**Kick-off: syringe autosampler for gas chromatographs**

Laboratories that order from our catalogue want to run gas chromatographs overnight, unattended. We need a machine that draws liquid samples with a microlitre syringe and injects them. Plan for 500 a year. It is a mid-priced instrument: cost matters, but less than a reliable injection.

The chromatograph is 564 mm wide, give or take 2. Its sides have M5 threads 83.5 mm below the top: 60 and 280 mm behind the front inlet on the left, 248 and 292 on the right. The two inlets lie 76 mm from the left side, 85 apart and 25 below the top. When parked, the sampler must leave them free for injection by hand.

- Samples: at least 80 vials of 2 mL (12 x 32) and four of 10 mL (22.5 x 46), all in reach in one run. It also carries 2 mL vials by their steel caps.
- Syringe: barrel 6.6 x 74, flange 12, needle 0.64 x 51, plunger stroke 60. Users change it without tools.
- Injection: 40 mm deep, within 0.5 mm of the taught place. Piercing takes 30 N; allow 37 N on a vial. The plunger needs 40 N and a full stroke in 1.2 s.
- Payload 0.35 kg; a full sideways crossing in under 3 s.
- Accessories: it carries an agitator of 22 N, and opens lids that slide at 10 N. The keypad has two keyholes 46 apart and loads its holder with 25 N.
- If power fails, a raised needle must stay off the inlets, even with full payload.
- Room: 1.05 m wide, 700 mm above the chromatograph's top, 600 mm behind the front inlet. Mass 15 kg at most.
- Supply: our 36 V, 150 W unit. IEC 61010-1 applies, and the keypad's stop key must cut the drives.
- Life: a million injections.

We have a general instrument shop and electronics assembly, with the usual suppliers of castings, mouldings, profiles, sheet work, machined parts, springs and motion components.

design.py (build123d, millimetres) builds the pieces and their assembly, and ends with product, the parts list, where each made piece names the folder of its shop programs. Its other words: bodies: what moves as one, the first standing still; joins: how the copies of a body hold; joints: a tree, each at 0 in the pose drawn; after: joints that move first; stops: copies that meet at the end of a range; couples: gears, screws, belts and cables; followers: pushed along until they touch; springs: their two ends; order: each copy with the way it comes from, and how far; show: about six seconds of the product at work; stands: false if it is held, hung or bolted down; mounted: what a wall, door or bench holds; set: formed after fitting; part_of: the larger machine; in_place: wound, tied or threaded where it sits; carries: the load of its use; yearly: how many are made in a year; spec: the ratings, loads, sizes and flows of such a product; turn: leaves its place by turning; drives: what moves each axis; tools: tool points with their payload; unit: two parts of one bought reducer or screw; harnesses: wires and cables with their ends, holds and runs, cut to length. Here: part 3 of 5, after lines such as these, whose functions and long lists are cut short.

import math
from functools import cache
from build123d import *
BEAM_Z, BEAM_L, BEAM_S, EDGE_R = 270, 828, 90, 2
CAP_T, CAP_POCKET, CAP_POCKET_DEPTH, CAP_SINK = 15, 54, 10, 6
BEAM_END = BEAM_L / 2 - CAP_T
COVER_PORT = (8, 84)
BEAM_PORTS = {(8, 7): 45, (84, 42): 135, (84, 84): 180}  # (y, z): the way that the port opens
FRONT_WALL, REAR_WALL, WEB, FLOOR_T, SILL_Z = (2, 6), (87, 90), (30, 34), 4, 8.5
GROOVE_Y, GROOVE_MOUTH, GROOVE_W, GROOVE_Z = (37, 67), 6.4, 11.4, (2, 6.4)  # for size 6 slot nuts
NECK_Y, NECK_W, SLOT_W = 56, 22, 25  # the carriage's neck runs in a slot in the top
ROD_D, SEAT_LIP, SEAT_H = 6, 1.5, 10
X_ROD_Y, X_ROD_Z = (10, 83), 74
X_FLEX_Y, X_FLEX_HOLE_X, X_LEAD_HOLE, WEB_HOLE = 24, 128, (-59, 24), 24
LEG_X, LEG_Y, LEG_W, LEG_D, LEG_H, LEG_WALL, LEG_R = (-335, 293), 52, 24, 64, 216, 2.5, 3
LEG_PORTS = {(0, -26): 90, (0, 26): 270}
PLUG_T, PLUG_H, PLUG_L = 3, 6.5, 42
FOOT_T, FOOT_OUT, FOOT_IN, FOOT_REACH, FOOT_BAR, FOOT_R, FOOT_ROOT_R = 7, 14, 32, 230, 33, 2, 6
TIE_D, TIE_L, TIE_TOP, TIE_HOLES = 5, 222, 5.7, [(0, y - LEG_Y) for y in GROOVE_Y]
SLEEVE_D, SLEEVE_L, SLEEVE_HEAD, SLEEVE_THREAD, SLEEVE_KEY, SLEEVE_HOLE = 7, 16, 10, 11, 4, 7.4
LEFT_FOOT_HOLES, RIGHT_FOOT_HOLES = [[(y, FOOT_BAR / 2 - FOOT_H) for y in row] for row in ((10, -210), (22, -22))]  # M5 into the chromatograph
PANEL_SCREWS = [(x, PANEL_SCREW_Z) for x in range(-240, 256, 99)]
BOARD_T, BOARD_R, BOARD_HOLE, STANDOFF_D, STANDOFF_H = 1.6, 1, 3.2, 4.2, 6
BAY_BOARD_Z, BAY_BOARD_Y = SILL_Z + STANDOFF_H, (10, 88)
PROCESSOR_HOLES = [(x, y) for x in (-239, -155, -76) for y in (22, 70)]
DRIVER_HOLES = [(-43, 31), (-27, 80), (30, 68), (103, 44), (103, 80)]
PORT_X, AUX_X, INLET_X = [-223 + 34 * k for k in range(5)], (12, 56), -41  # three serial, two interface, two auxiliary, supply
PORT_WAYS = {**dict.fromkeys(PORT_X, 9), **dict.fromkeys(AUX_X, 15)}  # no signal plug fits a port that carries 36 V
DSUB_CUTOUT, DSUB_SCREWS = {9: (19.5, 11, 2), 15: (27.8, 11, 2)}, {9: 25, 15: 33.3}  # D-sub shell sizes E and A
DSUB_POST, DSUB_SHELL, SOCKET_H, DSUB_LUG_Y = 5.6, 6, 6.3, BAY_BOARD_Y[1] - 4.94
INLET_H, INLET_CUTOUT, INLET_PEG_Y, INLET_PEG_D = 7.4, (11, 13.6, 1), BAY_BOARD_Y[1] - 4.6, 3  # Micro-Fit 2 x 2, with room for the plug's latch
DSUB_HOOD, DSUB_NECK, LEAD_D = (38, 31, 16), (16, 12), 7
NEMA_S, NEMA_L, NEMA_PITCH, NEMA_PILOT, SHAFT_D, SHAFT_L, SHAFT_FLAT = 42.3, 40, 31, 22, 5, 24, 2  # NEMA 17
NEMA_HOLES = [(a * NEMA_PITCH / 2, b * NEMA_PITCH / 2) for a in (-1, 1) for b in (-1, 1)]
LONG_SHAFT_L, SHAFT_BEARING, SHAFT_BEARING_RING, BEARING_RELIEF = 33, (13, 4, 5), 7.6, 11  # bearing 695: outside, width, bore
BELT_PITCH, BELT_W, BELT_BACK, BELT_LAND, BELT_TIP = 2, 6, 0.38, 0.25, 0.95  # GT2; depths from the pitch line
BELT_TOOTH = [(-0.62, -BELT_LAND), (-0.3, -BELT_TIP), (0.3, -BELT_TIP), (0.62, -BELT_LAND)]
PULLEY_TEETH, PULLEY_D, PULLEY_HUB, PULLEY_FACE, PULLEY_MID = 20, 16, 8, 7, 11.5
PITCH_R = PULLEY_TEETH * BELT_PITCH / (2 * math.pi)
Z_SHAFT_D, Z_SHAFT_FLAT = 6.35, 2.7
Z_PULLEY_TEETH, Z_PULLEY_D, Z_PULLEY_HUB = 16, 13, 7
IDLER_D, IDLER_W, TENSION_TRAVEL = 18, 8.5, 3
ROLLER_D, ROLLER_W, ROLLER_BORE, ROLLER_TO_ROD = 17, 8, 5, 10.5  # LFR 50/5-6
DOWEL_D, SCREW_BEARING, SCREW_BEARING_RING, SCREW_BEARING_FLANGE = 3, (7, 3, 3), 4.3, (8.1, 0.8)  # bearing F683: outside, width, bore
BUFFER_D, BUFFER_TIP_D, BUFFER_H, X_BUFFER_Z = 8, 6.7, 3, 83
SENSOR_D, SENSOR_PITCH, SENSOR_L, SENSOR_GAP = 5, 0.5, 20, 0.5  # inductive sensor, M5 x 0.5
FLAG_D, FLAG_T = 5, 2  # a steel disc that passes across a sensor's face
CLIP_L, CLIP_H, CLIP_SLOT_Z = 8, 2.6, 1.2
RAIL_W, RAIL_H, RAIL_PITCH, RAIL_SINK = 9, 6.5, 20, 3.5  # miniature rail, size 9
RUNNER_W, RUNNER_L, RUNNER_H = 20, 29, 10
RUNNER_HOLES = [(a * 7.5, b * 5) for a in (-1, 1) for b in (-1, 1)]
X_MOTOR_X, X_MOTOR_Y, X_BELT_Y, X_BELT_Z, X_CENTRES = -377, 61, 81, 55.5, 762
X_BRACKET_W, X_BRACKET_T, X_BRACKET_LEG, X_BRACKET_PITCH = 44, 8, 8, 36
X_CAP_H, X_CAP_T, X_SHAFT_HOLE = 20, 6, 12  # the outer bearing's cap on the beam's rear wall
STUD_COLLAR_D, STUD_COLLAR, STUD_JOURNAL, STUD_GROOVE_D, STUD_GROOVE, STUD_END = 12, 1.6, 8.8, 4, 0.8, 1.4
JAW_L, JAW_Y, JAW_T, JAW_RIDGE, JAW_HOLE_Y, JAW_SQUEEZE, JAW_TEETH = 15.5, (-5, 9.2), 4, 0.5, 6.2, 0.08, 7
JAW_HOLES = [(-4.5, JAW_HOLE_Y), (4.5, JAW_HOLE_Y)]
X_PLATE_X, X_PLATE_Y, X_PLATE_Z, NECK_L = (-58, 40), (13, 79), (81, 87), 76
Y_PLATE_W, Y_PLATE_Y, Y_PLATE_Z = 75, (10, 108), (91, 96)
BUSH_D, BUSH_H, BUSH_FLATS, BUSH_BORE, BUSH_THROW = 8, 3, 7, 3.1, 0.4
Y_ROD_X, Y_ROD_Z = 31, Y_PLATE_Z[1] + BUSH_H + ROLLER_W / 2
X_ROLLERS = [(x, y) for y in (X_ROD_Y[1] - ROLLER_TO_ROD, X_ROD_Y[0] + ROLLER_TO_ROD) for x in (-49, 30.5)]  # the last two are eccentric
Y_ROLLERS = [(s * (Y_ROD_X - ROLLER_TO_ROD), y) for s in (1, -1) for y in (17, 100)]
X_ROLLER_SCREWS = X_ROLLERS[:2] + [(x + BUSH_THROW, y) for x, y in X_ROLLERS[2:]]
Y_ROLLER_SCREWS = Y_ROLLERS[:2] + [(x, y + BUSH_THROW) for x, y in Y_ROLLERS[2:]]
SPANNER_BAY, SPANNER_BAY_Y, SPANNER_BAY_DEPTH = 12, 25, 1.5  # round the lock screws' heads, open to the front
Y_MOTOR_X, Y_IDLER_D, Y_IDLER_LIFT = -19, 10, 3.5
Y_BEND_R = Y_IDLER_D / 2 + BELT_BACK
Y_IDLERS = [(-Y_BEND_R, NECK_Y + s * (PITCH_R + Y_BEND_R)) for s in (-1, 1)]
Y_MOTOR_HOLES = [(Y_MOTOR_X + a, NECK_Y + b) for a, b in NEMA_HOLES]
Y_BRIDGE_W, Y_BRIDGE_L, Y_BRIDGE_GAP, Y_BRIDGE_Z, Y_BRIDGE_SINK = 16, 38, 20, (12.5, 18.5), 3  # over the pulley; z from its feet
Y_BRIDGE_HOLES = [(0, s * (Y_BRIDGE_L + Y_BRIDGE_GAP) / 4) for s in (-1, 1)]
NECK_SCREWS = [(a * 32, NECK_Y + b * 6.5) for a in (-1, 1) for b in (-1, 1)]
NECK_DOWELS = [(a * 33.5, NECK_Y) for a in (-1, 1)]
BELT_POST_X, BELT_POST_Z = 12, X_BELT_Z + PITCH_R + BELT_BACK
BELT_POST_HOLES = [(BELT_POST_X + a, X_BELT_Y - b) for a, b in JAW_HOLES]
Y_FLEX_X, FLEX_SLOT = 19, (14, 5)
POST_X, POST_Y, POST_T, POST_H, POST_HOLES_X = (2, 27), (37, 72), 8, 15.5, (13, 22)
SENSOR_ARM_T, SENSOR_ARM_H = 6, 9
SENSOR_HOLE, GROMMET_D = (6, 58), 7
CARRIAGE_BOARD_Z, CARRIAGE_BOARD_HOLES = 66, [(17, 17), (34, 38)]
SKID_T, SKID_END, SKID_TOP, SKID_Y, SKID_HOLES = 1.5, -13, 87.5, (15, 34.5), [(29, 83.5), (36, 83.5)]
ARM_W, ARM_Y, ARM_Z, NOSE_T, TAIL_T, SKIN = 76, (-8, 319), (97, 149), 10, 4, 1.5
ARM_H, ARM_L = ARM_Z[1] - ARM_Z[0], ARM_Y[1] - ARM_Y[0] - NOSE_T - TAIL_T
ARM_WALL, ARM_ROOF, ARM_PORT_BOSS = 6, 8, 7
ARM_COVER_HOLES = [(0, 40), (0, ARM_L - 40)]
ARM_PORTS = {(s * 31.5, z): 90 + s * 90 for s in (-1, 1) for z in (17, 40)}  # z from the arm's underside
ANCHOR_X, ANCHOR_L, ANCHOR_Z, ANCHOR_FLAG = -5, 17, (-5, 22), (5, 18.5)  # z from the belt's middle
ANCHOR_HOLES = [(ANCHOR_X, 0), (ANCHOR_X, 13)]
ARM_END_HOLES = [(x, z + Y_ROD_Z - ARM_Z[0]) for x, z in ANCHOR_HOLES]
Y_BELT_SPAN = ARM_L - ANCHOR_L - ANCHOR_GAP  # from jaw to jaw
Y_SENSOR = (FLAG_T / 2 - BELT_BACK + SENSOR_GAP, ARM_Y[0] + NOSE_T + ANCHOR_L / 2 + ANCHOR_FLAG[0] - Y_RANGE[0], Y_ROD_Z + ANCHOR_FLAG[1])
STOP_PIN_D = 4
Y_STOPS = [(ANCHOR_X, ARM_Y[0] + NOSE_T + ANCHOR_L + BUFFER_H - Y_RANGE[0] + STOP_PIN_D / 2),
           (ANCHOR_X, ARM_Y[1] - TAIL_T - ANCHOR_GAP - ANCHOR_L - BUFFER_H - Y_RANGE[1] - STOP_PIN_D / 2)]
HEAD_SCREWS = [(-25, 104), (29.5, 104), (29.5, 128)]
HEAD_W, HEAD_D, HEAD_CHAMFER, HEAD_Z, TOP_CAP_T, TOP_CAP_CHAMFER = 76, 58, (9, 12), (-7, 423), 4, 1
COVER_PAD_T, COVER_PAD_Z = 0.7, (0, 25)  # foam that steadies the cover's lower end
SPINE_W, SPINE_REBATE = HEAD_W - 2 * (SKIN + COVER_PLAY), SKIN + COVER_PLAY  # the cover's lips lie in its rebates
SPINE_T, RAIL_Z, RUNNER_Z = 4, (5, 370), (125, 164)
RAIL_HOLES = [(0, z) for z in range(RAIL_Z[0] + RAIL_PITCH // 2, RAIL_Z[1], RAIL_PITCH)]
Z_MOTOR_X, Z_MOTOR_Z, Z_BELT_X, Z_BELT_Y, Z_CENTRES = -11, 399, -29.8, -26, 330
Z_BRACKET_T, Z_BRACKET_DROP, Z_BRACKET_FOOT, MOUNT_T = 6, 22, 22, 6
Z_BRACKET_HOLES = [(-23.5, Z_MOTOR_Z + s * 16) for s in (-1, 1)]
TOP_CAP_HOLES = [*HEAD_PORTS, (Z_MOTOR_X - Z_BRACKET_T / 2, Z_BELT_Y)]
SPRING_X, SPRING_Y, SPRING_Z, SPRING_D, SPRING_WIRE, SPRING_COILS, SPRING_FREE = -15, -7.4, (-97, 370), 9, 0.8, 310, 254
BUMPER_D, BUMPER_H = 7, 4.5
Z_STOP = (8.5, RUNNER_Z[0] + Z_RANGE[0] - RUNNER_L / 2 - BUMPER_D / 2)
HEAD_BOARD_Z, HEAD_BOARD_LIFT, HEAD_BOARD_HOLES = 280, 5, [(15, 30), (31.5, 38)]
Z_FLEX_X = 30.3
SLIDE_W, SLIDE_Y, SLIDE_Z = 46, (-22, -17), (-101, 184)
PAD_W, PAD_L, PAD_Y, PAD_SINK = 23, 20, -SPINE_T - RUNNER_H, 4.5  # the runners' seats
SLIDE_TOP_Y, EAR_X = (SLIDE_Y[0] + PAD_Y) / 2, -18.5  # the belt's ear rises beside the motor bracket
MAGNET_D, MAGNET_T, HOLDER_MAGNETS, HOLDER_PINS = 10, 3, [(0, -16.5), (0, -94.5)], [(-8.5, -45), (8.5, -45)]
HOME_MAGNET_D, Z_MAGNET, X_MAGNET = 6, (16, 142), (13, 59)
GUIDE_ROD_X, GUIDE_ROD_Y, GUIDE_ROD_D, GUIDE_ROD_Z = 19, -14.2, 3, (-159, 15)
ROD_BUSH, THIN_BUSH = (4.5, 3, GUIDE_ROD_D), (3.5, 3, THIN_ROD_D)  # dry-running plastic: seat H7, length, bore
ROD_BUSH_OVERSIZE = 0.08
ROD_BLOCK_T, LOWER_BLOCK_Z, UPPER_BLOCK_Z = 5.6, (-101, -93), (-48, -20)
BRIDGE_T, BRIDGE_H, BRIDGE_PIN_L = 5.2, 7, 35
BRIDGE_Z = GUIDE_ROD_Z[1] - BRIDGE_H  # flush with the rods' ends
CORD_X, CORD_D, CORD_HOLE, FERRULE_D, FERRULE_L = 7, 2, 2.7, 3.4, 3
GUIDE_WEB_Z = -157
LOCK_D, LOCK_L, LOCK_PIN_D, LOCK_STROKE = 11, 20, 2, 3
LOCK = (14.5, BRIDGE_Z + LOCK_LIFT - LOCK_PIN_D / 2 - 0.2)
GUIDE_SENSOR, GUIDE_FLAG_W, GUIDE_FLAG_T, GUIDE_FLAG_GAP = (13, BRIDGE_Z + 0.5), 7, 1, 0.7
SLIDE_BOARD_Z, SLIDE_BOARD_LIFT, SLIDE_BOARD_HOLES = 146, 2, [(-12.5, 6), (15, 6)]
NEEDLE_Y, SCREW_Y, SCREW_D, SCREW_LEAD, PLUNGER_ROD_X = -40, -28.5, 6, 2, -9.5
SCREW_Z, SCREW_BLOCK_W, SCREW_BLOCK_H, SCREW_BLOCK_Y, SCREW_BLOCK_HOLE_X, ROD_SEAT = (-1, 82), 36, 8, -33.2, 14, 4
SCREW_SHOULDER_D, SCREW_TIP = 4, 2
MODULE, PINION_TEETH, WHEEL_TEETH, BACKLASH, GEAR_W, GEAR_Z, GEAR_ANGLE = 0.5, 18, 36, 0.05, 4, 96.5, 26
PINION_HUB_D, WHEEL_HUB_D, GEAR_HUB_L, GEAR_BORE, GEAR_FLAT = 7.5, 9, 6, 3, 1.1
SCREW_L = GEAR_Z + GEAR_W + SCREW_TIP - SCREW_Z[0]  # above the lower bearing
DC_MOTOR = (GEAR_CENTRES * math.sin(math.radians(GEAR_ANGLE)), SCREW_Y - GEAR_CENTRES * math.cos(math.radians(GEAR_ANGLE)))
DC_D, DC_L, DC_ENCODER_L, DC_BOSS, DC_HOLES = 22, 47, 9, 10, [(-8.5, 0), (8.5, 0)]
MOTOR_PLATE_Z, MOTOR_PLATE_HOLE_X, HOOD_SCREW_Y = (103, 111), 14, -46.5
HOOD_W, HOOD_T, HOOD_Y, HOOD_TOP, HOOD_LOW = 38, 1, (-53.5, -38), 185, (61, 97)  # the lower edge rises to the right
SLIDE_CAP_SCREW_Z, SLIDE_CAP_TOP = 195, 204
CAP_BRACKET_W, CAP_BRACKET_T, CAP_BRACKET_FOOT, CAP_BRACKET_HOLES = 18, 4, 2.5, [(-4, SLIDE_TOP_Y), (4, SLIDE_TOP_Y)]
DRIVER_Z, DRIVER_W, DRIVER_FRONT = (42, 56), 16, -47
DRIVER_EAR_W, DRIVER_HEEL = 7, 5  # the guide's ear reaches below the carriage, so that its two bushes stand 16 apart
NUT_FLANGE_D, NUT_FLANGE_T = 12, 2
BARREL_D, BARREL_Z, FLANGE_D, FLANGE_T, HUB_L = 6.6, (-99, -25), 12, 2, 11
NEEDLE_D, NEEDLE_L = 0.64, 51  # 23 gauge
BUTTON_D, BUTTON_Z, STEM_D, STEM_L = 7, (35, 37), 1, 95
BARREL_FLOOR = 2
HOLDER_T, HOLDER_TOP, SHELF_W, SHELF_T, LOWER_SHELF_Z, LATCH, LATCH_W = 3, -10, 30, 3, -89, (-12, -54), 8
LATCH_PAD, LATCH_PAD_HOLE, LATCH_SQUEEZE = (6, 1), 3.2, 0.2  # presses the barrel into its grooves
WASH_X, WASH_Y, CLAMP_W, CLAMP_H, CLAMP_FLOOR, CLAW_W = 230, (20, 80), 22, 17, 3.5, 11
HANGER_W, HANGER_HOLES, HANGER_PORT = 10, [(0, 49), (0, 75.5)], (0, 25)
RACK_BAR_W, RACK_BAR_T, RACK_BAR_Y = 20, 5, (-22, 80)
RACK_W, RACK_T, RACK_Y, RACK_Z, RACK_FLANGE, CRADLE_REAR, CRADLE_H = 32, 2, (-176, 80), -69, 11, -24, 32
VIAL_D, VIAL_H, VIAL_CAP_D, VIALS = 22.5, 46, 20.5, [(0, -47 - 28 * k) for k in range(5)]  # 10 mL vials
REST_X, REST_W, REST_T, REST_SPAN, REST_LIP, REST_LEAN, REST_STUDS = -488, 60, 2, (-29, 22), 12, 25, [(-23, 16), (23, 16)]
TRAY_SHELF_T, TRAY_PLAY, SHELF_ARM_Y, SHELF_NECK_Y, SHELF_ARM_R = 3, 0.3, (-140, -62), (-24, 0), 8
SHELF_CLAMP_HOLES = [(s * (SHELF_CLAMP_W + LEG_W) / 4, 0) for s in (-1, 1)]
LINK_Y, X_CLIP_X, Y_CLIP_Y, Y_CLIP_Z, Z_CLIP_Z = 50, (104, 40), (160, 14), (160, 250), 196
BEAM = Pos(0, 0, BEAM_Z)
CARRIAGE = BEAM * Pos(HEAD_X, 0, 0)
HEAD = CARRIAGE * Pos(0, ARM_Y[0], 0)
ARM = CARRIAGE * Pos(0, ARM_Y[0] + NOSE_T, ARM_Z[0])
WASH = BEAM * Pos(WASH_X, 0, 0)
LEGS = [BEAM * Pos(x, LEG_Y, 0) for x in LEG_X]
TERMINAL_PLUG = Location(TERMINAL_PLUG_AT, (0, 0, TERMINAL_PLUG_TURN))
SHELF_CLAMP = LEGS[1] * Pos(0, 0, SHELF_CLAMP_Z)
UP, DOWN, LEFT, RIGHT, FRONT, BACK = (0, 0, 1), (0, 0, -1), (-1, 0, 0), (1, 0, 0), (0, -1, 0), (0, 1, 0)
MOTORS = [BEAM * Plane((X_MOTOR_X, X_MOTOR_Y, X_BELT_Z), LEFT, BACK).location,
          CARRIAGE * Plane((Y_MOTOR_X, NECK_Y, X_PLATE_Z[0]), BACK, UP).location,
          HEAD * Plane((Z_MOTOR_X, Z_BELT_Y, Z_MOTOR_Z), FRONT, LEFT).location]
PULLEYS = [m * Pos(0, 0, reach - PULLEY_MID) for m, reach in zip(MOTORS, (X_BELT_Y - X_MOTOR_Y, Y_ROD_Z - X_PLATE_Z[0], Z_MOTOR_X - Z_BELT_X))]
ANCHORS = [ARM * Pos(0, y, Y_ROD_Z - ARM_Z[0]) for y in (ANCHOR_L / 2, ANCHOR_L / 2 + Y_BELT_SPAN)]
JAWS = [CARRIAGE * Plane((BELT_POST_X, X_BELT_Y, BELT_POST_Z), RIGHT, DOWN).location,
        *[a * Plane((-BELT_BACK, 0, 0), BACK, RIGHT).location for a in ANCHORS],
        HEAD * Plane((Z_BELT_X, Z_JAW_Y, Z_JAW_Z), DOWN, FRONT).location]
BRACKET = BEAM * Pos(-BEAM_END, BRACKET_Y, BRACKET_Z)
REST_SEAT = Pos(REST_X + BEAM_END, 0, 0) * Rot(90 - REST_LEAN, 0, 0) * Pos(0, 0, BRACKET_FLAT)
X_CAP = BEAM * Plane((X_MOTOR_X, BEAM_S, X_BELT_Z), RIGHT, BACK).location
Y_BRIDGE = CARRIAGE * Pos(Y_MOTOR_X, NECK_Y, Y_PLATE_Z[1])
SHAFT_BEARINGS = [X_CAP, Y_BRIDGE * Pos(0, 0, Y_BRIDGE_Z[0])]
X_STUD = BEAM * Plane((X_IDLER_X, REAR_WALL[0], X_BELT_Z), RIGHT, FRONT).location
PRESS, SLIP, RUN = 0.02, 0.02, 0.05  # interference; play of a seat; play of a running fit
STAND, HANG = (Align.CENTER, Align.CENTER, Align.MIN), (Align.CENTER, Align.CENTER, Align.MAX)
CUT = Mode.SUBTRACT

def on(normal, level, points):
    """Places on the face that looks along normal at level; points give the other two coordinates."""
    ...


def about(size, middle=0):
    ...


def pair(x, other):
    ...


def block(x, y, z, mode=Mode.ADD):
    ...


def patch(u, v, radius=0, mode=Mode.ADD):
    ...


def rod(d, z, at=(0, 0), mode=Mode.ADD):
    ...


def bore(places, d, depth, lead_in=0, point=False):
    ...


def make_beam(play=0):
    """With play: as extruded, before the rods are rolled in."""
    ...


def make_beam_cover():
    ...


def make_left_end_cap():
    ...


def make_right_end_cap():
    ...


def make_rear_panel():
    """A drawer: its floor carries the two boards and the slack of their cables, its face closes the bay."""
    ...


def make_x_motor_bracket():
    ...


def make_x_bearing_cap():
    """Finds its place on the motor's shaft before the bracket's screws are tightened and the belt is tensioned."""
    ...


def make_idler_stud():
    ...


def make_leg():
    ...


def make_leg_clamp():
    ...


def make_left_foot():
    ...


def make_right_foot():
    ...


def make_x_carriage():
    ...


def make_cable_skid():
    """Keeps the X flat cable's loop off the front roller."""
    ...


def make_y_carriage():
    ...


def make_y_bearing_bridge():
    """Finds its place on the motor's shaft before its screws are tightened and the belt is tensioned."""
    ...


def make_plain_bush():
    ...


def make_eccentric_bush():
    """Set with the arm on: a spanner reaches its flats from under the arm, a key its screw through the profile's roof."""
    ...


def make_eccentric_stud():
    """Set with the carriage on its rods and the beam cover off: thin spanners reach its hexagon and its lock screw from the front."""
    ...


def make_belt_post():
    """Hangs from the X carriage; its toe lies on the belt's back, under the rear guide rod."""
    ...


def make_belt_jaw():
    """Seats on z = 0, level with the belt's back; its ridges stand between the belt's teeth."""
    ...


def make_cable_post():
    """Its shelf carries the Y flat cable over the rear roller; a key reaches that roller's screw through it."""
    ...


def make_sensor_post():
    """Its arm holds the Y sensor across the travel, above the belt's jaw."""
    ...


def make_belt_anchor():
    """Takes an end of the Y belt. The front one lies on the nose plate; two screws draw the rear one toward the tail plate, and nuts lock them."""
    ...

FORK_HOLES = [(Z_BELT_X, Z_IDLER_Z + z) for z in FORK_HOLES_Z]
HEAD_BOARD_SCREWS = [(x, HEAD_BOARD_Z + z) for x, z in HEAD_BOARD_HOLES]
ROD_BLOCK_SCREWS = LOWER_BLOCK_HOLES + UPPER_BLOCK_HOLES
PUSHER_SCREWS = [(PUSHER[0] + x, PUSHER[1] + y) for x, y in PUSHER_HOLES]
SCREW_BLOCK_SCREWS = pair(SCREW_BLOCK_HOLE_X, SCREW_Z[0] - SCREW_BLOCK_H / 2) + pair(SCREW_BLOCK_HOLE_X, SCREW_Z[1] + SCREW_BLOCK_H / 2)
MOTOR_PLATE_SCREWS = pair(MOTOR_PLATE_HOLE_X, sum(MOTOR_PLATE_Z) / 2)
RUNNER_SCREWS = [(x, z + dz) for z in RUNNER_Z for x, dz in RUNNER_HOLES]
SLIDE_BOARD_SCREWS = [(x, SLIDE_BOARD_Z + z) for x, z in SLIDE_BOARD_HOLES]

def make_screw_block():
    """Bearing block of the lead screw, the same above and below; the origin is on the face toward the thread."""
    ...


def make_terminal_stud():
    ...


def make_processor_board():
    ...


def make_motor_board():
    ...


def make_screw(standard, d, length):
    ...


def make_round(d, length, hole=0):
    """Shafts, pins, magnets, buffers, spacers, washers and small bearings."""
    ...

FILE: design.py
def make_inner_ring(size, ring):
    _, width, hole = size
    with BuildPart() as inner:
        rod(ring, (0, width))
        rod(hole, (0, width), mode=CUT)
    return inner.part


def make_outer_ring(size, ring, flange=None):
    """With its balls and shields."""
    outside, width, _ = size
    with BuildPart() as outer:
        rod(outside, (0, width))
        chamfer(outer.edges().filter_by(GeomType.CIRCLE), 0.1)
        if flange:
            rod(flange[0], (0, flange[1]))
        rod(ring + 0.2, (0, width), mode=CUT)
        bore(on(DOWN, 0, [(0, 0)]) + on(UP, width, [(0, 0)]), 0.82 * outside, 0.3)
    return outer.part


def make_hexagon(flats, length, hole, depth, stud=0):
    """Nuts and standoffs."""
    with BuildPart() as part:
        with BuildSketch():
            RegularPolygon(flats / 2, 6, major_radius=False)
        extrude(amount=length)
        rod(hole, (0, depth), mode=CUT)
        if stud:
            rod(hole, (length, length + stud))
    return part.part


def make_hex_screw(d, length, flats, head):
    with BuildPart() as screw:
        with BuildSketch():
            RegularPolygon(flats / 2, 6, major_radius=False)
        extrude(amount=head)
        rod(d, (-length, 0))
    return screw.part


def make_guide_flag():
    with BuildPart() as flag:
        block(about(GUIDE_FLAG_W), (0, GUIDE_FLAG_T), (0, BRIDGE_H))
    return flag.part


def make_latch_pad():
    with BuildPart() as pad:
        rod(LATCH_PAD[0], (0, LATCH_PAD[1]))
        fillet(pad.edges().sort_by(Axis.Z)[-1], 0.6)
        rod(LATCH_PAD_HOLE + 0.1, (-HOLDER_T, 0))
    return pad.part


def make_sleeve_bush(d, length, shaft):
    return make_round(d + ROD_BUSH_OVERSIZE, length, shaft + RUN)


def make_cover_pad():
    with BuildPart() as pad:
        block(about(COVER_PAD_T), (-SPINE_T, -SPINE_REBATE), COVER_PAD_Z)
    return pad.part


def make_e_clip(groove, outside, thick):
    with BuildPart() as clip:
        with BuildSketch():
            Circle(outside / 2)
            Circle(groove / 2, mode=CUT)
            patch((0, outside), about(0.85 * groove), mode=CUT)
        extrude(amount=thick)
    return clip.part


def make_buffer():
    with BuildPart() as buffer:
        Cone(BUFFER_TIP_D / 2, BUFFER_D / 2, BUFFER_H, align=HANG)
    return buffer.part


def make_slot_nut():
    with BuildPart() as nut:
        block(about(12), about(GROOVE_MOUTH - 0.4), (0.5, GROOVE_Z[0]))
        block(about(12), about(GROOVE_W - 0.4), (GROOVE_Z[0], GROOVE_Z[1] - 0.4))
        rod(5, (0, GROOVE_Z[1]), mode=CUT)
    return nut.part

def make_sleeve_nut():
    """The origin is the face of its countersunk head."""
    with BuildPart() as nut:
        rod(SLEEVE_D, (0, SLEEVE_L))
        Cone(SLEEVE_HEAD / 2, SLEEVE_D / 2, (SLEEVE_HEAD - SLEEVE_D) / 2, align=STAND)
        bore(on(UP, SLEEVE_L, [(0, 0)]), TIE_D, SLEEVE_THREAD, 0.3)
        with BuildSketch():
            RegularPolygon(SLEEVE_KEY / 2, 6, major_radius=False)
        extrude(amount=3, mode=CUT)
    return nut.part


def make_thumb_screw(d, length, head_d, head_h, collar):
    with BuildPart() as screw:
        with BuildSketch(Plane.XY.offset(collar)):
            Circle(head_d / 2)
        extrude(amount=head_h)
        fillet(screw.edges().sort_by(Axis.Z)[-1], head_h / 3)
        with PolarLocations(head_d * 0.52, 12):
            Cylinder(head_d / 16, head_h + collar, align=STAND, mode=CUT)
        rod(2 * d, (0, collar + 1))
        rod(d, (-length, 0))
    return screw.part


def make_stepper(shaft=SHAFT_D):
    with BuildPart() as motor:
        for z, corner in (((-8, 0), 4.5), ((9 - NEMA_L, -8), 6), ((-NEMA_L, 9 - NEMA_L), 4.5)):  # flange, laminations, rear cap
            with BuildSketch(Plane.XY.offset(z[0])) as section:
                Rectangle(NEMA_S, NEMA_S)
                chamfer(section.vertices(), corner)
            extrude(amount=z[1] - z[0])
        rod(NEMA_PILOT, (0, 2))
        rod(shaft + RUN, (2 - NEMA_L, 2), mode=CUT)
        rod(22.4, (-31.1, -7.9), mode=CUT)
        bore(on(UP, 0, NEMA_HOLES), 3, 4.5)
    return motor.part


def make_stepper_rotor(length, shaft=SHAFT_D, flat=SHAFT_FLAT):
    with BuildPart() as rotor:
        rod(shaft, (2.1 - NEMA_L, length))
        chamfer(rotor.edges().sort_by(Axis.Z)[-1], 0.3)
        rod(22, (-31, -8))
        block(about(shaft), (flat, shaft), (SHAFT_L - 15, SHAFT_L), CUT)
    return rotor.part


def pulley_teeth(count=PULLEY_TEETH):
    radius = count * BELT_PITCH / (2 * math.pi)
    with BuildSketch() as teeth:
        Circle(radius - BELT_LAND)
        with PolarLocations(radius, count):
            Polygon((0, 0.78), (-1, 0.36), (-1, -0.36), (0, -0.78), align=None, mode=CUT)
    return teeth.sketch


def make_pulley(teeth=PULLEY_TEETH, d=PULLEY_D, hub=PULLEY_HUB, shaft=SHAFT_D):
    top = PULLEY_HUB + PULLEY_FACE
    with BuildPart() as pulley:
        extrude(Pos(0, 0, PULLEY_HUB) * pulley_teeth(teeth), amount=PULLEY_FACE)
        rod(d, (PULLEY_HUB - hub, PULLEY_HUB))
        rod(d, (top, top + 1))
        rod(shaft, (0, top + 1), mode=CUT)
        bore(on(BACK, d / 2, [(0, PULLEY_HUB / 2)]), 3, d / 2)
    return pulley.part


def make_idler():
    with BuildPart() as idler:
        extrude(pulley_teeth(), amount=PULLEY_FACE / 2, both=True)
        for side in (-1, 1):
            rod(IDLER_D, (side * PULLEY_FACE / 2, side * IDLER_W / 2))
        rod(SHAFT_D + RUN, about(IDLER_W), mode=CUT)
    return idler.part


def make_belt(centres, drive_r=PITCH_R):
    """An endless belt round a pulley at the origin and an idler at x = centres; its run on the +y side lies along x."""
    idler = (centres, drive_r - PITCH_R)
    wrap = math.pi + 2 * math.atan((PITCH_R - drive_r) / centres)
    length = 2 * centres + wrap * PITCH_R + (2 * math.pi - wrap) * drive_r
    count = round(length / BELT_PITCH)

    def point(s, out):
        s, centre, radius, start = s % length, idler, PITCH_R, 0
        if s > centres + wrap * PITCH_R:
            s, centre, radius, start = s - centres - wrap * PITCH_R, (0, 0), drive_r, wrap
        angle, short = start + max(s - centres, 0) / radius, max(centres - s, 0)
        return (centre[0] + (radius + out) * math.sin(angle) - short * math.cos(angle), centre[1] + (radius + out) * math.cos(angle) + short * math.sin(angle))

    with BuildPart() as belt:
        with BuildSketch():
            with BuildLine():
                for start, end in ((0, centres + wrap * PITCH_R), (centres + wrap * PITCH_R, length)):
                    Line(point(start, BELT_BACK), point(start + centres, BELT_BACK))
                    ThreePointArc(*[point(s, BELT_BACK) for s in (start + centres, (start + centres + end) / 2, end)])
            make_face()
            Polygon(*[point(k * length / count + s, out) for k in range(count) for s, out in BELT_TOOTH][::-1], align=None, mode=CUT)
        extrude(amount=BELT_W, dir=UP)
    return belt.part


def make_y_belt():
    """The run from anchor to anchor."""
    teeth = [(-out, k * BELT_PITCH + s) for k in range(-3, Y_BELT_SPAN // BELT_PITCH + 4) for s, out in BELT_TOOTH]
    with BuildPart() as belt:
        with BuildSketch(Plane.XY.offset(-BELT_W / 2)):
            Polygon(*teeth, (-BELT_BACK, teeth[-1][1]), (-BELT_BACK, teeth[0][1]), align=None)
        extrude(amount=BELT_W)
    return belt.part


def make_y_belt_bight():
    """The same belt where it leaves its run, round two idlers and the pulley; the origin is the pulley's axis."""
    idler_x, idler_y = -Y_BEND_R - Y_MOTOR_X, PITCH_R + Y_BEND_R
    with BuildPart() as bight:
        with BuildSketch(Plane.XY.offset(-BELT_W / 2)):
            with Locations((idler_x, idler_y), (idler_x, -idler_y)):
                Circle(Y_BEND_R + BELT_LAND)
                Circle(Y_IDLER_D / 2, mode=CUT)
            patch((idler_x, idler_x + Y_IDLER_D / 2 - 0.05), about(2 * idler_y), mode=Mode.INTERSECT)
            Circle(PITCH_R + BELT_BACK)
            patch((0, idler_x), about(2 * (PITCH_R + BELT_BACK)))
            SlotCenterPoint((idler_x / 2, 0), (0, 0), 2 * (PITCH_R - BELT_LAND), mode=CUT)
        extrude(amount=BELT_W)
    return bight.part


def make_roller():
    with BuildPart() as roller:
        rod(ROLLER_D, about(ROLLER_W - 1))
        rod(BUSH_D, about(ROLLER_W))
        Torus(ROLLER_TO_ROD, ROD_D / 2 + 0.02, mode=CUT)
        bore(on(UP, ROLLER_W / 2, [(0, 0)]) + on(DOWN, -ROLLER_W / 2, [(0, 0)]), ROLLER_BORE, ROLLER_W, 0.3)
    return roller.part


def rail_section(play):
    with BuildSketch() as section:
        patch(about(RAIL_W + 2 * play), (-RAIL_H - play, 0))
        with Locations(*pair(RAIL_W / 2 + 0.3, -4.3)):
            Circle(1.1 - play, mode=CUT)  # ball tracks
    return section.sketch


def make_rail():
    with BuildPart() as rail:
        extrude(rail_section(0), amount=RAIL_Z[1] - RAIL_Z[0])
        holes = on(FRONT, -RAIL_H, [(x, z - RAIL_Z[0]) for x, z in RAIL_HOLES])
        bore(holes, 3.5, RAIL_H)
        bore(holes, 6, RAIL_SINK)
    return rail.part


def make_runner():
    with BuildPart() as runner:
        block(about(RUNNER_W), (-RUNNER_H, -2), about(RUNNER_L - 10))
        block(about(RUNNER_W - 0.6), (0.4 - RUNNER_H, -2), about(RUNNER_L))
        extrude(rail_section(0.03), amount=RUNNER_L, both=True, mode=CUT)
        bore(on(FRONT, -RUNNER_H, RUNNER_HOLES), 3, 3)
    return runner.part


def make_lead_screw():
    length, hub = SCREW_Z[1] - SCREW_Z[0], GEAR_Z - SCREW_Z[0]
    with BuildPart() as screw:
        rod(SCREW_BEARING[2], (-SCREW_BEARING[1], SCREW_L))  # journals 3 js5, tip M3
        chamfer(screw.edges().filter_by(GeomType.CIRCLE), 0.3)
        rod(SCREW_SHOULDER_D, (0.6, length))
        rod(SCREW_D, (0.6, length - 0.6))
        block((GEAR_FLAT, GEAR_BORE), about(GEAR_BORE), (hub - GEAR_HUB_L, hub), CUT)
    return screw.part


def make_lead_nut():
    high = DRIVER_Z[1] - DRIVER_Z[0]
    with BuildPart() as nut:
        rod(10, (1, high))
        rod(NUT_FLANGE_D, (high, high + NUT_FLANGE_T))
        rod(SCREW_D + RUN, (0, high + NUT_FLANGE_T), mode=CUT)
    return nut.part


def make_plunger_motor():
    with BuildPart() as motor:
        rod(DC_D, (0, DC_L))
        rod(DC_D - 1, (DC_L, DC_L + DC_ENCODER_L))
        rod(DC_BOSS, (-1.5, 0))
        rod(3 + RUN, (-1.5, DC_L), mode=CUT)
        rod(17, (4.9, DC_L - 4.9), mode=CUT)
        bore(on(DOWN, 0, DC_HOLES), 2, 4)
    return motor.part


def make_plunger_rotor():
    tip = GEAR_Z - GEAR_HUB_L - MOTOR_PLATE_Z[1]
    with BuildPart() as rotor:
        rod(GEAR_BORE - SLIP, (tip, DC_L - 0.1))
        block((GEAR_FLAT, GEAR_BORE), about(GEAR_BORE), (tip, tip + GEAR_HUB_L + GEAR_W), CUT)
        rod(16, (5, DC_L - 5))
    return rotor.part


def make_lock_solenoid():
    with BuildPart() as coil:
        rod(LOCK_D, (0, LOCK_L))
        rod(6, (-4.5, 0))
        rod(LOCK_PIN_D + RUN, (-4.5, 3), mode=CUT)
        rod(4 + RUN, (2, 12 + LOCK_STROKE), mode=CUT)
    return coil.part


def make_lock_pin():
    with BuildPart() as pin:
        rod(LOCK_PIN_D, (-4.7, 6))
        rod(4, (2 + LOCK_STROKE, 12 + LOCK_STROKE))
    return pin.part


def make_dsub(pins, ways=9):
    """A right-angled D-sub; the origin is on the board's top, at its edge."""
    contacts = [(2.77 * (k - (n - 1) / 2), SOCKET_H + z) for n, z in ((ways // 2 + 1, 1.42), (ways // 2, -1.42)) for k in range(n)]
    posts = DSUB_SCREWS[ways]
    with BuildPart() as dsub:
        block(about(posts + 5.8), (-10.5, 0), (0, 12.5))
        with BuildSketch(Plane.XZ) as shell:
            with Locations((0, SOCKET_H)):
                Trapezoid(posts - (6.6 if pins else 7.8), 9 if pins else 7.9, 80, rotation=180)
            fillet(shell.vertices(), 2.5)
            if pins:
                offset(amount=-0.4, mode=CUT)
            with Locations(*contacts):
                Circle(0.5, mode=Mode.ADD if pins else CUT)
        extrude(amount=-DSUB_SHELL)
        with BuildSketch(Plane.XZ), Locations(*pair(posts / 2, SOCKET_H)):
            RegularPolygon(2.35, 6, major_radius=False)
            Circle(1.4, mode=CUT)
        extrude(amount=-4.8)
        for at in pair(posts / 2, DSUB_LUG_Y - BAY_BOARD_Y[1]):
            rod(BOARD_HOLE - 0.1, (-BOARD_T - 1, 0), at)
    return dsub.part


def make_terminal_plug():
    """A moulded-on D-sub 9; the origin is where its lead goes in."""
    (length, width, thick), (taper, neck) = DSUB_HOOD, DSUB_NECK
    with BuildPart() as plug:
        with BuildSketch() as plan:
            Polygon(*[(x, side * w / 2) for side in (1, -1) for x, w in ((0, neck), (-taper, width), (-length, width))[::side]], align=None)
            fillet(plan.vertices(), EDGE_R)
        extrude(amount=thick / 2, both=True)
        fillet(plug.edges().filter_by(Axis.Z, reverse=True), 1.5)
        with BuildSketch(Plane.YZ.offset(-length)) as shell:
            Trapezoid(DSUB_SCREWS[9] - 6.6, 9, 80, rotation=180)
            fillet(shell.vertices(), 2.5)
            offset(amount=-0.4, mode=CUT)
            with Locations(*pair(DSUB_SCREWS[9] / 2, 0)):
                Circle(1.4)
        extrude(amount=-DSUB_SHELL)
        bore(on(RIGHT, 0, [(0, 0)]), LEAD_D, taper)
    return plug.part


def make_supply_socket():
    """Micro-Fit header 2 x 2 with the ramp for its plug's latch; the origin is on the board's top, at its edge."""
    with BuildPart() as inlet:
        block(about(9.65), (-9.9, 0), (0, INLET_H))
        with BuildSketch(Plane.XZ), Locations((0, INLET_H / 2)), GridLocations(3, 3, 2, 2):
            Rectangle(2.55, 2.55)
            Rectangle(0.64, 0.64, mode=CUT)
        extrude(amount=7, mode=CUT)
        with BuildSketch(Plane.YZ):
            Polygon((-3, INLET_H), (-0.4, INLET_H), (-3, INLET_H + 1.4), align=None)
        extrude(amount=0.7, both=True)
        rod(INLET_PEG_D - 0.1, (-BOARD_T - 1, 0), (0, INLET_PEG_Y - BAY_BOARD_Y[1]))
    return inlet.part


def make_grommet():
    span = (X_PLATE_Z[0] - Y_PLATE_Z[1] - 1, 1)
    with BuildPart() as grommet:
        rod(GROMMET_D - 0.1, span)
        rod(GROMMET_D + 2, (0, span[1]))
        rod(GROMMET_D - 1, span, mode=CUT)
    return grommet.part


def make_flex_clip(ways):
    width = (ways + 1) / 2 + 0.4  # flat cable of 0.5 pitch
    with BuildPart() as clip:
        block(about(CLIP_L), about(width + 3), (0, CLIP_H))
        block(about(CLIP_L), about(width), about(0.4, CLIP_SLOT_Z), CUT)
    return clip.part


def make_syringe_barrel():
    length = BARREL_Z[1] - BARREL_Z[0]
    with BuildPart() as barrel:
        rod(BARREL_D, (0, length))
        rod(FLANGE_D, (length - FLANGE_T, length))
        rod(STEM_D + RUN, (BARREL_FLOOR, length), mode=CUT)
        rod(NEEDLE_D / 2, (0, BARREL_FLOOR), mode=CUT)
    return barrel.part


def make_syringe_needle():
    with BuildPart() as needle:
        rod(3, (-HUB_L, 0))
        rod(NEEDLE_D, (1 - HUB_L - NEEDLE_L, 0))
        with Locations((0, 0, -HUB_L - NEEDLE_L)):
            Cone(0.2, NEEDLE_D / 2, 1, align=STAND)
        rod(NEEDLE_D / 2, (-HUB_L - NEEDLE_L, 0), mode=CUT)
    return needle.part


def make_syringe_plunger():
    with BuildPart() as plunger:
        rod(BUTTON_D, (0, BUTTON_Z[1] - BUTTON_Z[0]))
        rod(STEM_D, (-STEM_L, 0))
    return plunger.part


def make_vial():
    r = VIAL_D / 2
    with BuildPart() as vial:
        with BuildSketch(Plane.XZ):
            Polygon((0, 0), (r - 1, 0), (r, 1), (r, 36), (8.2, 39), (8.2, 42), (10, 42.5), (10, VIAL_H), (6.3, VIAL_H), (6.3, 38.5), (r - 1.2, 35.5), (r - 1.2, 1.4), (0, 1.4), align=None)
        revolve(axis=Axis.Z)
    return vial.part


def make_vial_cap():
    with BuildPart() as cap:
        rod(VIAL_CAP_D + 1, (-5, 1.5))
        chamfer(cap.edges().sort_by(Axis.Z)[-1], 0.5)
        rod(20, (-5, 0), mode=CUT)
        rod(8, (0.8, 1.5), mode=CUT)  # the septum lies open here
        rod(1, (0, 1), mode=CUT)  # and is slit for the needle
    return cap.part


# ---------------------------------------------------------------- Screws: standard, thread, length, places
def within(frames, places):
    return [f * p for f in (frames if isinstance(frames, list) else [frames]) for p in places]


CAP_HOLES = [COVER_PORT, *BEAM_PORTS]
WHEEL = HEAD * Pos(0, SCREW_Y, GEAR_Z) * Rot(0, 0, GEAR_ANGLE - 90)
PINION = HEAD * Pos(*DC_MOTOR, GEAR_Z) * Rot(0, 0, GEAR_ANGLE + 90 + 180 / PINION_TEETH)
DC = HEAD * Pos(*DC_MOTOR, MOTOR_PLATE_Z[1])
FLANGED = "flanged button screw ISO 7380-2"
SCREWS = {  # set screws, stud screws and jaw screws go in with thread-locking compound
    "End cap screw": ("ISO4762", 4, 20, within(BEAM, on(LEFT, CAP_SINK - BEAM_L / 2, CAP_HOLES) + on(RIGHT, BEAM_L / 2 - CAP_SINK, CAP_HOLES))),
    "Panel screw": ("ISO7380", 3, 6, within(BEAM, on(BACK, BEAM_S, PANEL_SCREWS))),
    "Bay board screw": ("ISO7380", 3, 6, within(BEAM, on(UP, BAY_BOARD_Z + BOARD_T, PROCESSOR_HOLES + DRIVER_HOLES))),
    "X motor screw": ("ISO4762", 3, 12, within(MOTORS[0], on(UP, X_BRACKET_T, NEMA_HOLES))),
    "X bracket screw": ("ISO7380", 4, 16, within(X_CAP, on(UP, X_CAP_T, pair(X_BRACKET_PITCH / 2, 0)))),
    "Leg clamp screw": ("ISO10642", 4, 16, within(LEGS, on(UP, 0, LEG_PORTS))),
    "Groove screw": ("ISO4762", 5, 12, within(BEAM, on(DOWN, -PLUG_H, [(WASH_X, GROOVE_Y[1])]))),
    "Foot screw": ("ISO10642", 4, 20, within(LEGS, on(DOWN, -LEG_H - FOOT_T, LEG_PORTS))),
    "Mounting screw": ("ISO7380", 5, 16, within(LEGS[0] * Pos(0, 0, -LEG_H), on(LEFT, FOOT_IN - FOOT_T, LEFT_FOOT_HOLES))
                       + within(LEGS[1] * Pos(0, 0, -LEG_H), on(RIGHT, FOOT_T - FOOT_IN, RIGHT_FOOT_HOLES))),
    "Shelf screw": ("ISO4762", 4, 12, within(SHELF_CLAMP, on(FRONT, -LEG_D / 2 - TRAY_SHELF_T, SHELF_CLAMP_HOLES))),
    "Claw screw": ("ISO10642", 4, 12, within(WASH, on(DOWN, -CLAMP_H, [(0, GROOVE_Y[0])]))),
    "Hanger screw": ("ISO4762", 4, 65, within(WASH, on(DOWN, RACK_Z - RACK_T - RACK_BAR_T, HANGER_HOLES))),
    "Rack screw": ("ISO4762", 4, 16, within(WASH, on(DOWN, RACK_Z - RACK_T - RACK_BAR_T, [HANGER_PORT]))),
    "Rest screw": ("ISO7380", 3, 8, [BRACKET * REST_SEAT * Pos(0, 0, REST_T)]),
    "Pulley screw": ("ISO4026", 3, 5, [p * on(BACK, flat + 5, [(0, PULLEY_HUB / 2)])[0] for p, flat in zip(PULLEYS, (SHAFT_FLAT, SHAFT_FLAT, Z_SHAFT_FLAT))]),
    "Jaw screw": ("ISO4762", 3, 8, within(JAWS, on(UP, JAW_T, JAW_HOLES))),
    "Y motor screw": ("ISO4762", 3, 6, within(CARRIAGE, on(UP, X_PLATE_Z[1] - 3.5, Y_MOTOR_HOLES))),
    "Belt post screw": ("ISO4762", 3, 8, within(CARRIAGE, on(UP, X_PLATE_Z[1] - 3.5, BELT_POST_HOLES))),
    "Roller screw": (FLANGED, 3, 16, within(CARRIAGE, on(DOWN, X_ROD_Z - ROLLER_W / 2, X_ROLLER_SCREWS[:2]) + on(UP, Y_ROD_Z + ROLLER_W / 2, Y_ROLLER_SCREWS))),
    "Stud screw": (FLANGED, 3, 5, within(CARRIAGE, on(DOWN, X_ROD_Z - ROLLER_W / 2, X_ROLLER_SCREWS[2:]))),
    "Neck screw": ("ISO10642", 3, 12, within(CARRIAGE, on(UP, Y_PLATE_Z[1], NECK_SCREWS))),
    "Y idler screw": ("ISO4762", 3, 16, within(CARRIAGE, on(UP, Y_PLATE_Z[1] + Y_IDLER_LIFT + 8, Y_IDLERS))),
    "Y bridge screw": ("ISO4762", 3, 20, within(Y_BRIDGE, on(UP, Y_BRIDGE_Z[1] - Y_BRIDGE_SINK, Y_BRIDGE_HOLES))),
    "Post screw": ("ISO10642", 3, 10, within(CARRIAGE, on(DOWN, Y_PLATE_Z[0], [(x, y) for y in POST_Y for x in POST_HOLES_X]))),
    "Carriage board screw": ("ISO7380", 3, 6, within(CARRIAGE, on(DOWN, CARRIAGE_BOARD_Z - BOARD_T, CARRIAGE_BOARD_HOLES))),
    "Skid screw": ("ISO7380", 3, 6, within(CARRIAGE, on(LEFT, X_PLATE_X[0] - SKID_T, SKID_HOLES))),
    "Nose screw": ("ISO4762", 4, 16, within(ARM, on(FRONT, -TAIL_T, ARM_PORTS))),
    "Tail screw": ("ISO10642", 4, 16, within(ARM, on(BACK, ARM_L + TAIL_T, ARM_PORTS))),
    "Front anchor screw": ("ISO4762", 3, 10, within(ARM, on(FRONT, -TAIL_T, ARM_END_HOLES))),
    "Rear anchor screw": ("ISO10642", 3, 16, within(ARM, on(BACK, ARM_L + TAIL_T, ARM_END_HOLES))),
    "Arm cover screw": ("ISO7380", 3, 8, within(ARM, on(UP, ARM_H, ARM_COVER_HOLES))),
    "Head screw": ("ISO10642", 4, 12, within(HEAD, on(FRONT, -SPINE_T, HEAD_SCREWS))),
    "Rail screw": ("ISO4762", 3, 6, within(HEAD, on(FRONT, RAIL_SINK - SPINE_T - RAIL_H, RAIL_HOLES))),
    "Z motor screw": ("ISO4762", 3, 10, within(MOTORS[2], on(UP, Z_BRACKET_T, NEMA_HOLES))),
    "Z bracket screw": ("ISO4762", 3, 6, within(HEAD, on(FRONT, -SPINE_T - 2.5, Z_BRACKET_HOLES))),
    "Fork screw": ("ISO4762", 3, 10, within(HEAD, on(FRONT, -SPINE_T - MOUNT_T, FORK_HOLES))),
    "Bumper screw": ("ISO7380", 3, 8, within(HEAD, on(FRONT, -SPINE_T - BUMPER_H, [Z_STOP]))),
    "Head board screw": ("ISO7380", 3, 10, within(HEAD, on(FRONT, -SPINE_T - HEAD_BOARD_LIFT - BOARD_T, HEAD_BOARD_SCREWS))),
    "Top cap screw": ("ISO10642", 3, 10, within(HEAD, on(UP, HEAD_Z[1] + TOP_CAP_T, TOP_CAP_HOLES))),
    "Upper spring post": ("ISO4762", 3, 8, within(HEAD, on(FRONT, SPRING_Y - 1, [(SPRING_X, SPRING_Z[1])]))),
    "Lower spring post": ("ISO4762", 3, 10, within(HEAD, on(BACK, SPRING_Y + 0.6, [(SPRING_X, SPRING_Z[0])]))),
    "Runner screw": ("ISO4762", 3, 6, within(HEAD, on(FRONT, SLIDE_Y[0] + PAD_SINK, RUNNER_SCREWS))),
    "Rod block screw": ("ISO10642", 3, 10, within(HEAD, on(FRONT, SLIDE_Y[0], ROD_BLOCK_SCREWS))),
    "Screw block screw": ("ISO4762", 3, 16, within(HEAD, on(FRONT, SCREW_BLOCK_Y, SCREW_BLOCK_SCREWS))),
    "Motor plate screw": ("ISO10642", 3, 10, within(HEAD, on(BACK, SLIDE_Y[1], MOTOR_PLATE_SCREWS))),
    "Plunger motor screw": ("ISO4762", 2, 8, within(DC, on(DOWN, -5, DC_HOLES))),
    "Drive cover screw": ("ISO7380", 3, 5, within(HEAD, [p for s in (-1, 1) for p in on((s, 0, 0), s * HOOD_W / 2, [(HOOD_SCREW_Y, sum(MOTOR_PLATE_Z) / 2)])])),
    "Cap bracket screw": ("ISO10642", 3, 8, within(HEAD, on(UP, SLIDE_Z[1] + CAP_BRACKET_FOOT, CAP_BRACKET_HOLES))),
    "Slide cap screw": ("ISO7380", 3, 5, within(HEAD, on(FRONT, HOOD_Y[0], [(0, SLIDE_CAP_SCREW_Z)]))),
    "Slide board screw": ("ISO7380", 3, 8, within(HEAD, on(FRONT, SLIDE_Y[0] - SLIDE_BOARD_LIFT - BOARD_T, SLIDE_BOARD_SCREWS))),
    "Pusher screw": ("ISO10642", 3, 8, within(HEAD, on(DOWN, GUIDE_WEB_Z, PUSHER_SCREWS))),
    "Bridge screw": ("ISO4026", 2.5, 2.5, within(HEAD, [p for s in (-1, 1) for p in on((s, 0, 0), s * (GUIDE_ROD_X + GUIDE_ROD_D / 2 + 2.5), [(GUIDE_ROD_Y, BRIDGE_Z + BRIDGE_H / 2)])])),
    "Gear screw": ("ISO4026", 2.5, 3, within([WHEEL, PINION], on(RIGHT, GEAR_FLAT + 3, [(0, -GEAR_HUB_L / 2)]))),
}


def screws(name):
    *size, places = SCREWS[name]
    return [place * make_screw(*size) for place in places]


ARM_CEILING = ARM_Z[1] - SKIN - ARM_ROOF
SLIDE_BOARD_Y = SLIDE_Y[0] - SLIDE_BOARD_LIFT
X_CLIPS = [*[BEAM * Plane((x, X_FLEX_Y, WEB[1]), LEFT, UP).location for x in X_CLIP_X],
           CARRIAGE * Plane((-7, X_FLEX_Y, CARRIAGE_BOARD_Z - BOARD_T), RIGHT, DOWN).location]
Y_CLIPS = [CARRIAGE * Plane((Y_FLEX_X, POST_Y[1], Y_PLATE_Z[1] + POST_H), BACK, UP).location,
           *[CARRIAGE * Plane((Y_FLEX_X, y, ARM_CEILING), FRONT, DOWN).location for y in Y_CLIP_Y],
           *[HEAD * Plane((Y_FLEX_X, -SPINE_T, z), UP, FRONT).location for z in Y_CLIP_Z]]
Z_CLIPS = [HEAD * Plane((Z_FLEX_X, -SPINE_T, Z_CLIP_Z), DOWN, FRONT).location,
           HEAD * Plane((Z_FLEX_X, SLIDE_BOARD_Y - BOARD_T, SLIDE_BOARD_Z + 5), UP, FRONT).location]
POST_NUTS = [HEAD * Plane((SPRING_X, y, z), RIGHT, way).location for y, z, way in ((-SPINE_T, SPRING_Z[1], FRONT), (GUIDE_ROD_Y + ROD_BLOCK_T / 2, SPRING_Z[0], BACK))]
X_BUSHES = [CARRIAGE * Plane((*p, X_PLATE_Z[0]), RIGHT, DOWN).location for p in X_ROLLERS]
Y_BUSHES = [CARRIAGE * Plane((*p, Y_PLATE_Z[1]), BACK, UP).location for p in Y_ROLLERS]
BUFFERS = [*within(BEAM, on(LEFT, X_MOTOR_X + X_BRACKET_W / 2, [(X_MOTOR_Y + X_BRACKET_T / 2, X_BUFFER_Z)]) + on(RIGHT, BEAM_END, [(NECK_Y, X_BUFFER_Z)])),
           *within(ANCHORS[0], on(FRONT, ANCHOR_L / 2, ANCHOR_HOLES[:1])), *within(ANCHORS[1], on(BACK, -ANCHOR_L / 2, ANCHOR_HOLES[:1])),
           *within(HEAD, on(DOWN, SLIDE_Z[1], [(Z_MOTOR_X - Z_BRACKET_T / 2, SLIDE_TOP_Y)]))]
PORTS = [BEAM * Pos(x, BAY_BOARD_Y[1], BAY_BOARD_Z + BOARD_T) for x in PORT_WAYS]

LOCK_SEAT = HEAD * on(FRONT, SLIDE_Y[0], [LOCK])[0]
SENSORS = [CARRIAGE * Plane(Y_SENSOR, UP, RIGHT).location, *within(HEAD, on(FRONT, SLIDE_Y[1], [GUIDE_SENSOR]))]
SENSOR_NUTS = [*within(CARRIAGE, on(RIGHT, POST_X[0] + SENSOR_ARM_T, [Y_SENSOR[1:]])), HEAD * Plane((GUIDE_SENSOR[0], SLIDE_Y[0], GUIDE_SENSOR[1]), RIGHT, FRONT).location]
FLAGS = within(ANCHORS[0], on(RIGHT, -BELT_BACK - FLAG_T / 2, [ANCHOR_FLAG]))
ROD_BUSHES = [*[HEAD * Pos(*p, z[0]) for z in (LOWER_BLOCK_Z, UPPER_BLOCK_Z) for p in pair(GUIDE_ROD_X, GUIDE_ROD_Y)],
              *[HEAD * Pos(PLUNGER_ROD_X, SCREW_Y, z) for z in (DRIVER_Z[0] - DRIVER_HEEL, DRIVER_Z[1] - ROD_BUSH[1])]]
SCREW_BEARINGS = within(HEAD, [on(way, z, [(0, SCREW_Y)])[0] for way, z in ((DOWN, SCREW_Z[0]), (UP, SCREW_Z[1]), (DOWN, SCREW_Z[1] + SCREW_BLOCK_H))])
CORD_Z = (LOWER_BLOCK_Z[0] + 1, BRIDGE_Z + BRIDGE_H - 1)


def make_return_cord():
    length = CORD_Z[1] - CORD_Z[0]
    with BuildPart() as cord:
        rod(CORD_D, (0, length))
        rod(FERRULE_D, (0, FERRULE_L))
        rod(FERRULE_D, (length - FERRULE_L, length))
    return cord.part


if __name__ == "__main__":
    leg, leg_clamp, jaw, anchor, screw_block = make_leg(), make_leg_clamp(), make_belt_jaw(), make_belt_anchor(), make_screw_block()
    plain_bush, eccentric_bush, roller, stud = make_plain_bush(), make_eccentric_bush(), make_roller(), make_terminal_stud()
    stepper, rotor, pulley, idler, runner = make_stepper(), make_stepper_rotor(LONG_SHAFT_L), make_pulley(), make_idler(), make_runner()
    slot_nut, vial, vial_cap, pillar = make_slot_nut(), make_vial(), make_vial_cap(), make_hexagon(5.5, X_PLATE_Z[0] - CARRIAGE_BOARD_Z, 3, 7, 6)
    x_clip, y_clip, z_clip, buffer = make_flex_clip(30), make_flex_clip(20), make_flex_clip(10), make_buffer()
    serial_port, signal_port, auxiliary_port = make_dsub(True), make_dsub(False), make_dsub(False, 15)
    eccentric_stud, lock_screw, cover_pad = make_eccentric_stud(), make_hex_screw(3, 10, 5.5, 2), make_cover_pad()
    shaft_bearing, shaft_ring = make_outer_ring(SHAFT_BEARING, SHAFT_BEARING_RING), make_inner_ring(SHAFT_BEARING, SHAFT_BEARING_RING)
    screw_bearing, screw_ring = make_outer_ring(SCREW_BEARING, SCREW_BEARING_RING, SCREW_BEARING_FLANGE), make_inner_ring(SCREW_BEARING, SCREW_BEARING_RING)
    sleeve_nut = make_sleeve_nut()
    assembly = Compound(children=[
        BEAM * make_beam(),  # Beam-1
        BEAM * make_beam_cover(),  # Beam cover-1
        BEAM * Pos(-BEAM_END, 0, 0) * make_left_end_cap(),  # Left end cap-1
        BEAM * Pos(BEAM_END, 0, 0) * make_right_end_cap(),  # Right end cap-1
        *[p * make_round(ROD_D, 2 * BEAM_END) for p in within(BEAM, on(RIGHT, -BEAM_END, [(y, X_ROD_Z) for y in X_ROD_Y]))],  # X guide rod
        BEAM * make_rear_panel(),  # Rear panel-1
        *[BEAM * Pos(*p, SILL_Z) * make_round(STANDOFF_D, STANDOFF_H, 3) for p in PROCESSOR_HOLES + DRIVER_HOLES],  # Standoff
        BEAM * Pos(0, 0, BAY_BOARD_Z) * make_processor_board(),  # Processor board-1
        BEAM * Pos(0, 0, BAY_BOARD_Z) * make_motor_board(),  # Motor board-1
        *[p * serial_port for p in PORTS[:3]],  # Serial port
        *[p * signal_port for p in PORTS[3:5]],  # Signal port
        *[p * auxiliary_port for p in PORTS[5:]],  # Auxiliary port
        BEAM * Pos(INLET_X, BAY_BOARD_Y[1], BAY_BOARD_Z + BOARD_T) * make_supply_socket(),  # Supply socket-1
        BEAM * TERMINAL_PLUG * make_terminal_plug(),  # Terminal plug-1
        *[p * Pos(0, 0, -LEG_H) * leg for p in LEGS],  # Leg
        *[p * leg_clamp for p in LEGS],  # Leg clamp
        *[BEAM * Pos(x, y, 0) * slot_nut for x in LEG_X for y in GROOVE_Y],  # Slot nut
        LEGS[0] * Pos(0, 0, -LEG_H) * make_left_foot(),  # Left foot-1
        LEGS[1] * Pos(0, 0, -LEG_H) * make_right_foot(),  # Right foot-1
        *[p * make_round(TIE_D, TIE_L) for p in within(LEGS, on(DOWN, TIE_TOP, TIE_HOLES))],  # Tie rod
        *[p * sleeve_nut for p in within(LEGS, on(UP, -LEG_H - FOOT_T, TIE_HOLES))],  # Sleeve nut
        BEAM * Pos(X_MOTOR_X, X_MOTOR_Y, X_BELT_Z) * make_x_motor_bracket(),  # X motor bracket-1
        *[p * stepper for p in MOTORS[:2]],  # Stepper
        *[p * rotor for p in MOTORS[:2]],  # Stepper rotor
        MOTORS[2] * make_stepper(Z_SHAFT_D),  # Z stepper-1
        MOTORS[2] * make_stepper_rotor(SHAFT_L, Z_SHAFT_D, Z_SHAFT_FLAT),  # Z stepper rotor-1
        X_CAP * make_x_bearing_cap(),  # X bearing cap-1
        Y_BRIDGE * make_y_bearing_bridge(),  # Y bearing bridge-1
        *[p * shaft_bearing for p in SHAFT_BEARINGS],  # Shaft bearing
        *[p * shaft_ring for p in SHAFT_BEARINGS],  # Shaft bearing inner ring
        *[p * pulley for p in PULLEYS[:2]],  # Pulley
        PULLEYS[2] * make_pulley(Z_PULLEY_TEETH, Z_PULLEY_D, Z_PULLEY_HUB, Z_SHAFT_D),  # Z pulley-1
        X_STUD * make_idler_stud(),  # Idler stud-1
        X_STUD * Pos(0, 0, REAR_WALL[0] - X_BELT_Y) * idler,  # Idler-1
        X_STUD * Pos(0, 0, STUD_COLLAR + STUD_JOURNAL) * make_e_clip(STUD_GROOVE_D, 9, 0.7),  # Idler clip-1
        X_STUD * Pos(0, 0, REAR_WALL[0] - BEAM_S - 1) * make_round(12, 1, 4.3),  # Idler washer-1
        X_STUD * Pos(0, 0, REAR_WALL[0] - BEAM_S - 4.2) * make_hexagon(7, 3.2, 4, 3.2),  # Idler nut-1
        BEAM * Plane((X_MOTOR_X, X_BELT_Y + BELT_W / 2, X_BELT_Z), RIGHT, FRONT).location * make_belt(X_CENTRES),  # X belt-1
        *[p * jaw for p in JAWS],  # Belt jaw
        *[p * buffer for p in BUFFERS],  # Buffer
        BEAM * on(RIGHT, BEAM_END, [X_MAGNET])[0] * make_round(HOME_MAGNET_D, MAGNET_T),  # Home magnet-1
        *[p * x_clip for p in X_CLIPS],  # X cable clip
        CARRIAGE * Pos(0, 0, X_PLATE_Z[0]) * make_x_carriage(),  # X carriage-1
        CARRIAGE * make_cable_skid(),  # Cable skid-1
        CARRIAGE * Pos(0, 0, Y_PLATE_Z[0]) * make_y_carriage(),  # Y carriage-1
        *[p * plain_bush for p in X_BUSHES[:2] + Y_BUSHES[:2]],  # Plain bush
        *[p * eccentric_bush for p in Y_BUSHES[2:]],  # Eccentric bush
        *[p * eccentric_stud for p in X_BUSHES[2:]],  # Eccentric stud
        *[CARRIAGE * Pos(*p, X_PLATE_Z[1] - SPANNER_BAY_DEPTH) * lock_screw for p in X_ROLLER_SCREWS[2:]],  # Stud lock screw
        *[p * Pos(0, 0, BUSH_H + ROLLER_W / 2) * roller for p in X_BUSHES + Y_BUSHES],  # Roller
        *[CARRIAGE * Pos(*p, Y_PLATE_Z[1] - 10) * make_round(DOWEL_D, 10) for p in NECK_DOWELS],  # Neck dowel
        *[CARRIAGE * Pos(*p, Y_PLATE_Z[0]) * make_round(STOP_PIN_D, 16) for p in Y_STOPS],  # Stop pin
        *[CARRIAGE * Pos(*p, Y_PLATE_Z[1]) * make_round(5, Y_IDLER_LIFT, 3.2) for p in Y_IDLERS],  # Y idler spacer
        *[CARRIAGE * Pos(*p, Y_PLATE_Z[1] + Y_IDLER_LIFT + z) * make_round(Y_IDLER_D, 4, 3) for z in (0, 4) for p in Y_IDLERS],  # Y idler bearing
        CARRIAGE * Pos(BELT_POST_X, X_BELT_Y, BELT_POST_Z) * make_belt_post(),  # Belt post-1
        CARRIAGE * Pos(0, POST_Y[0], Y_PLATE_Z[1]) * make_sensor_post(),  # Sensor post-1
        CARRIAGE * Pos(0, POST_Y[1], Y_PLATE_Z[1]) * make_cable_post(),  # Cable post-1
        *[p * make_round(SENSOR_D, SENSOR_L) for p in SENSORS],  # Proximity sensor
        *[p * make_round(FLAG_D, FLAG_T) for p in FLAGS],  # Sensor flag
        CARRIAGE * Pos(*SENSOR_HOLE, Y_PLATE_Z[1]) * make_grommet(),  # Grommet-1
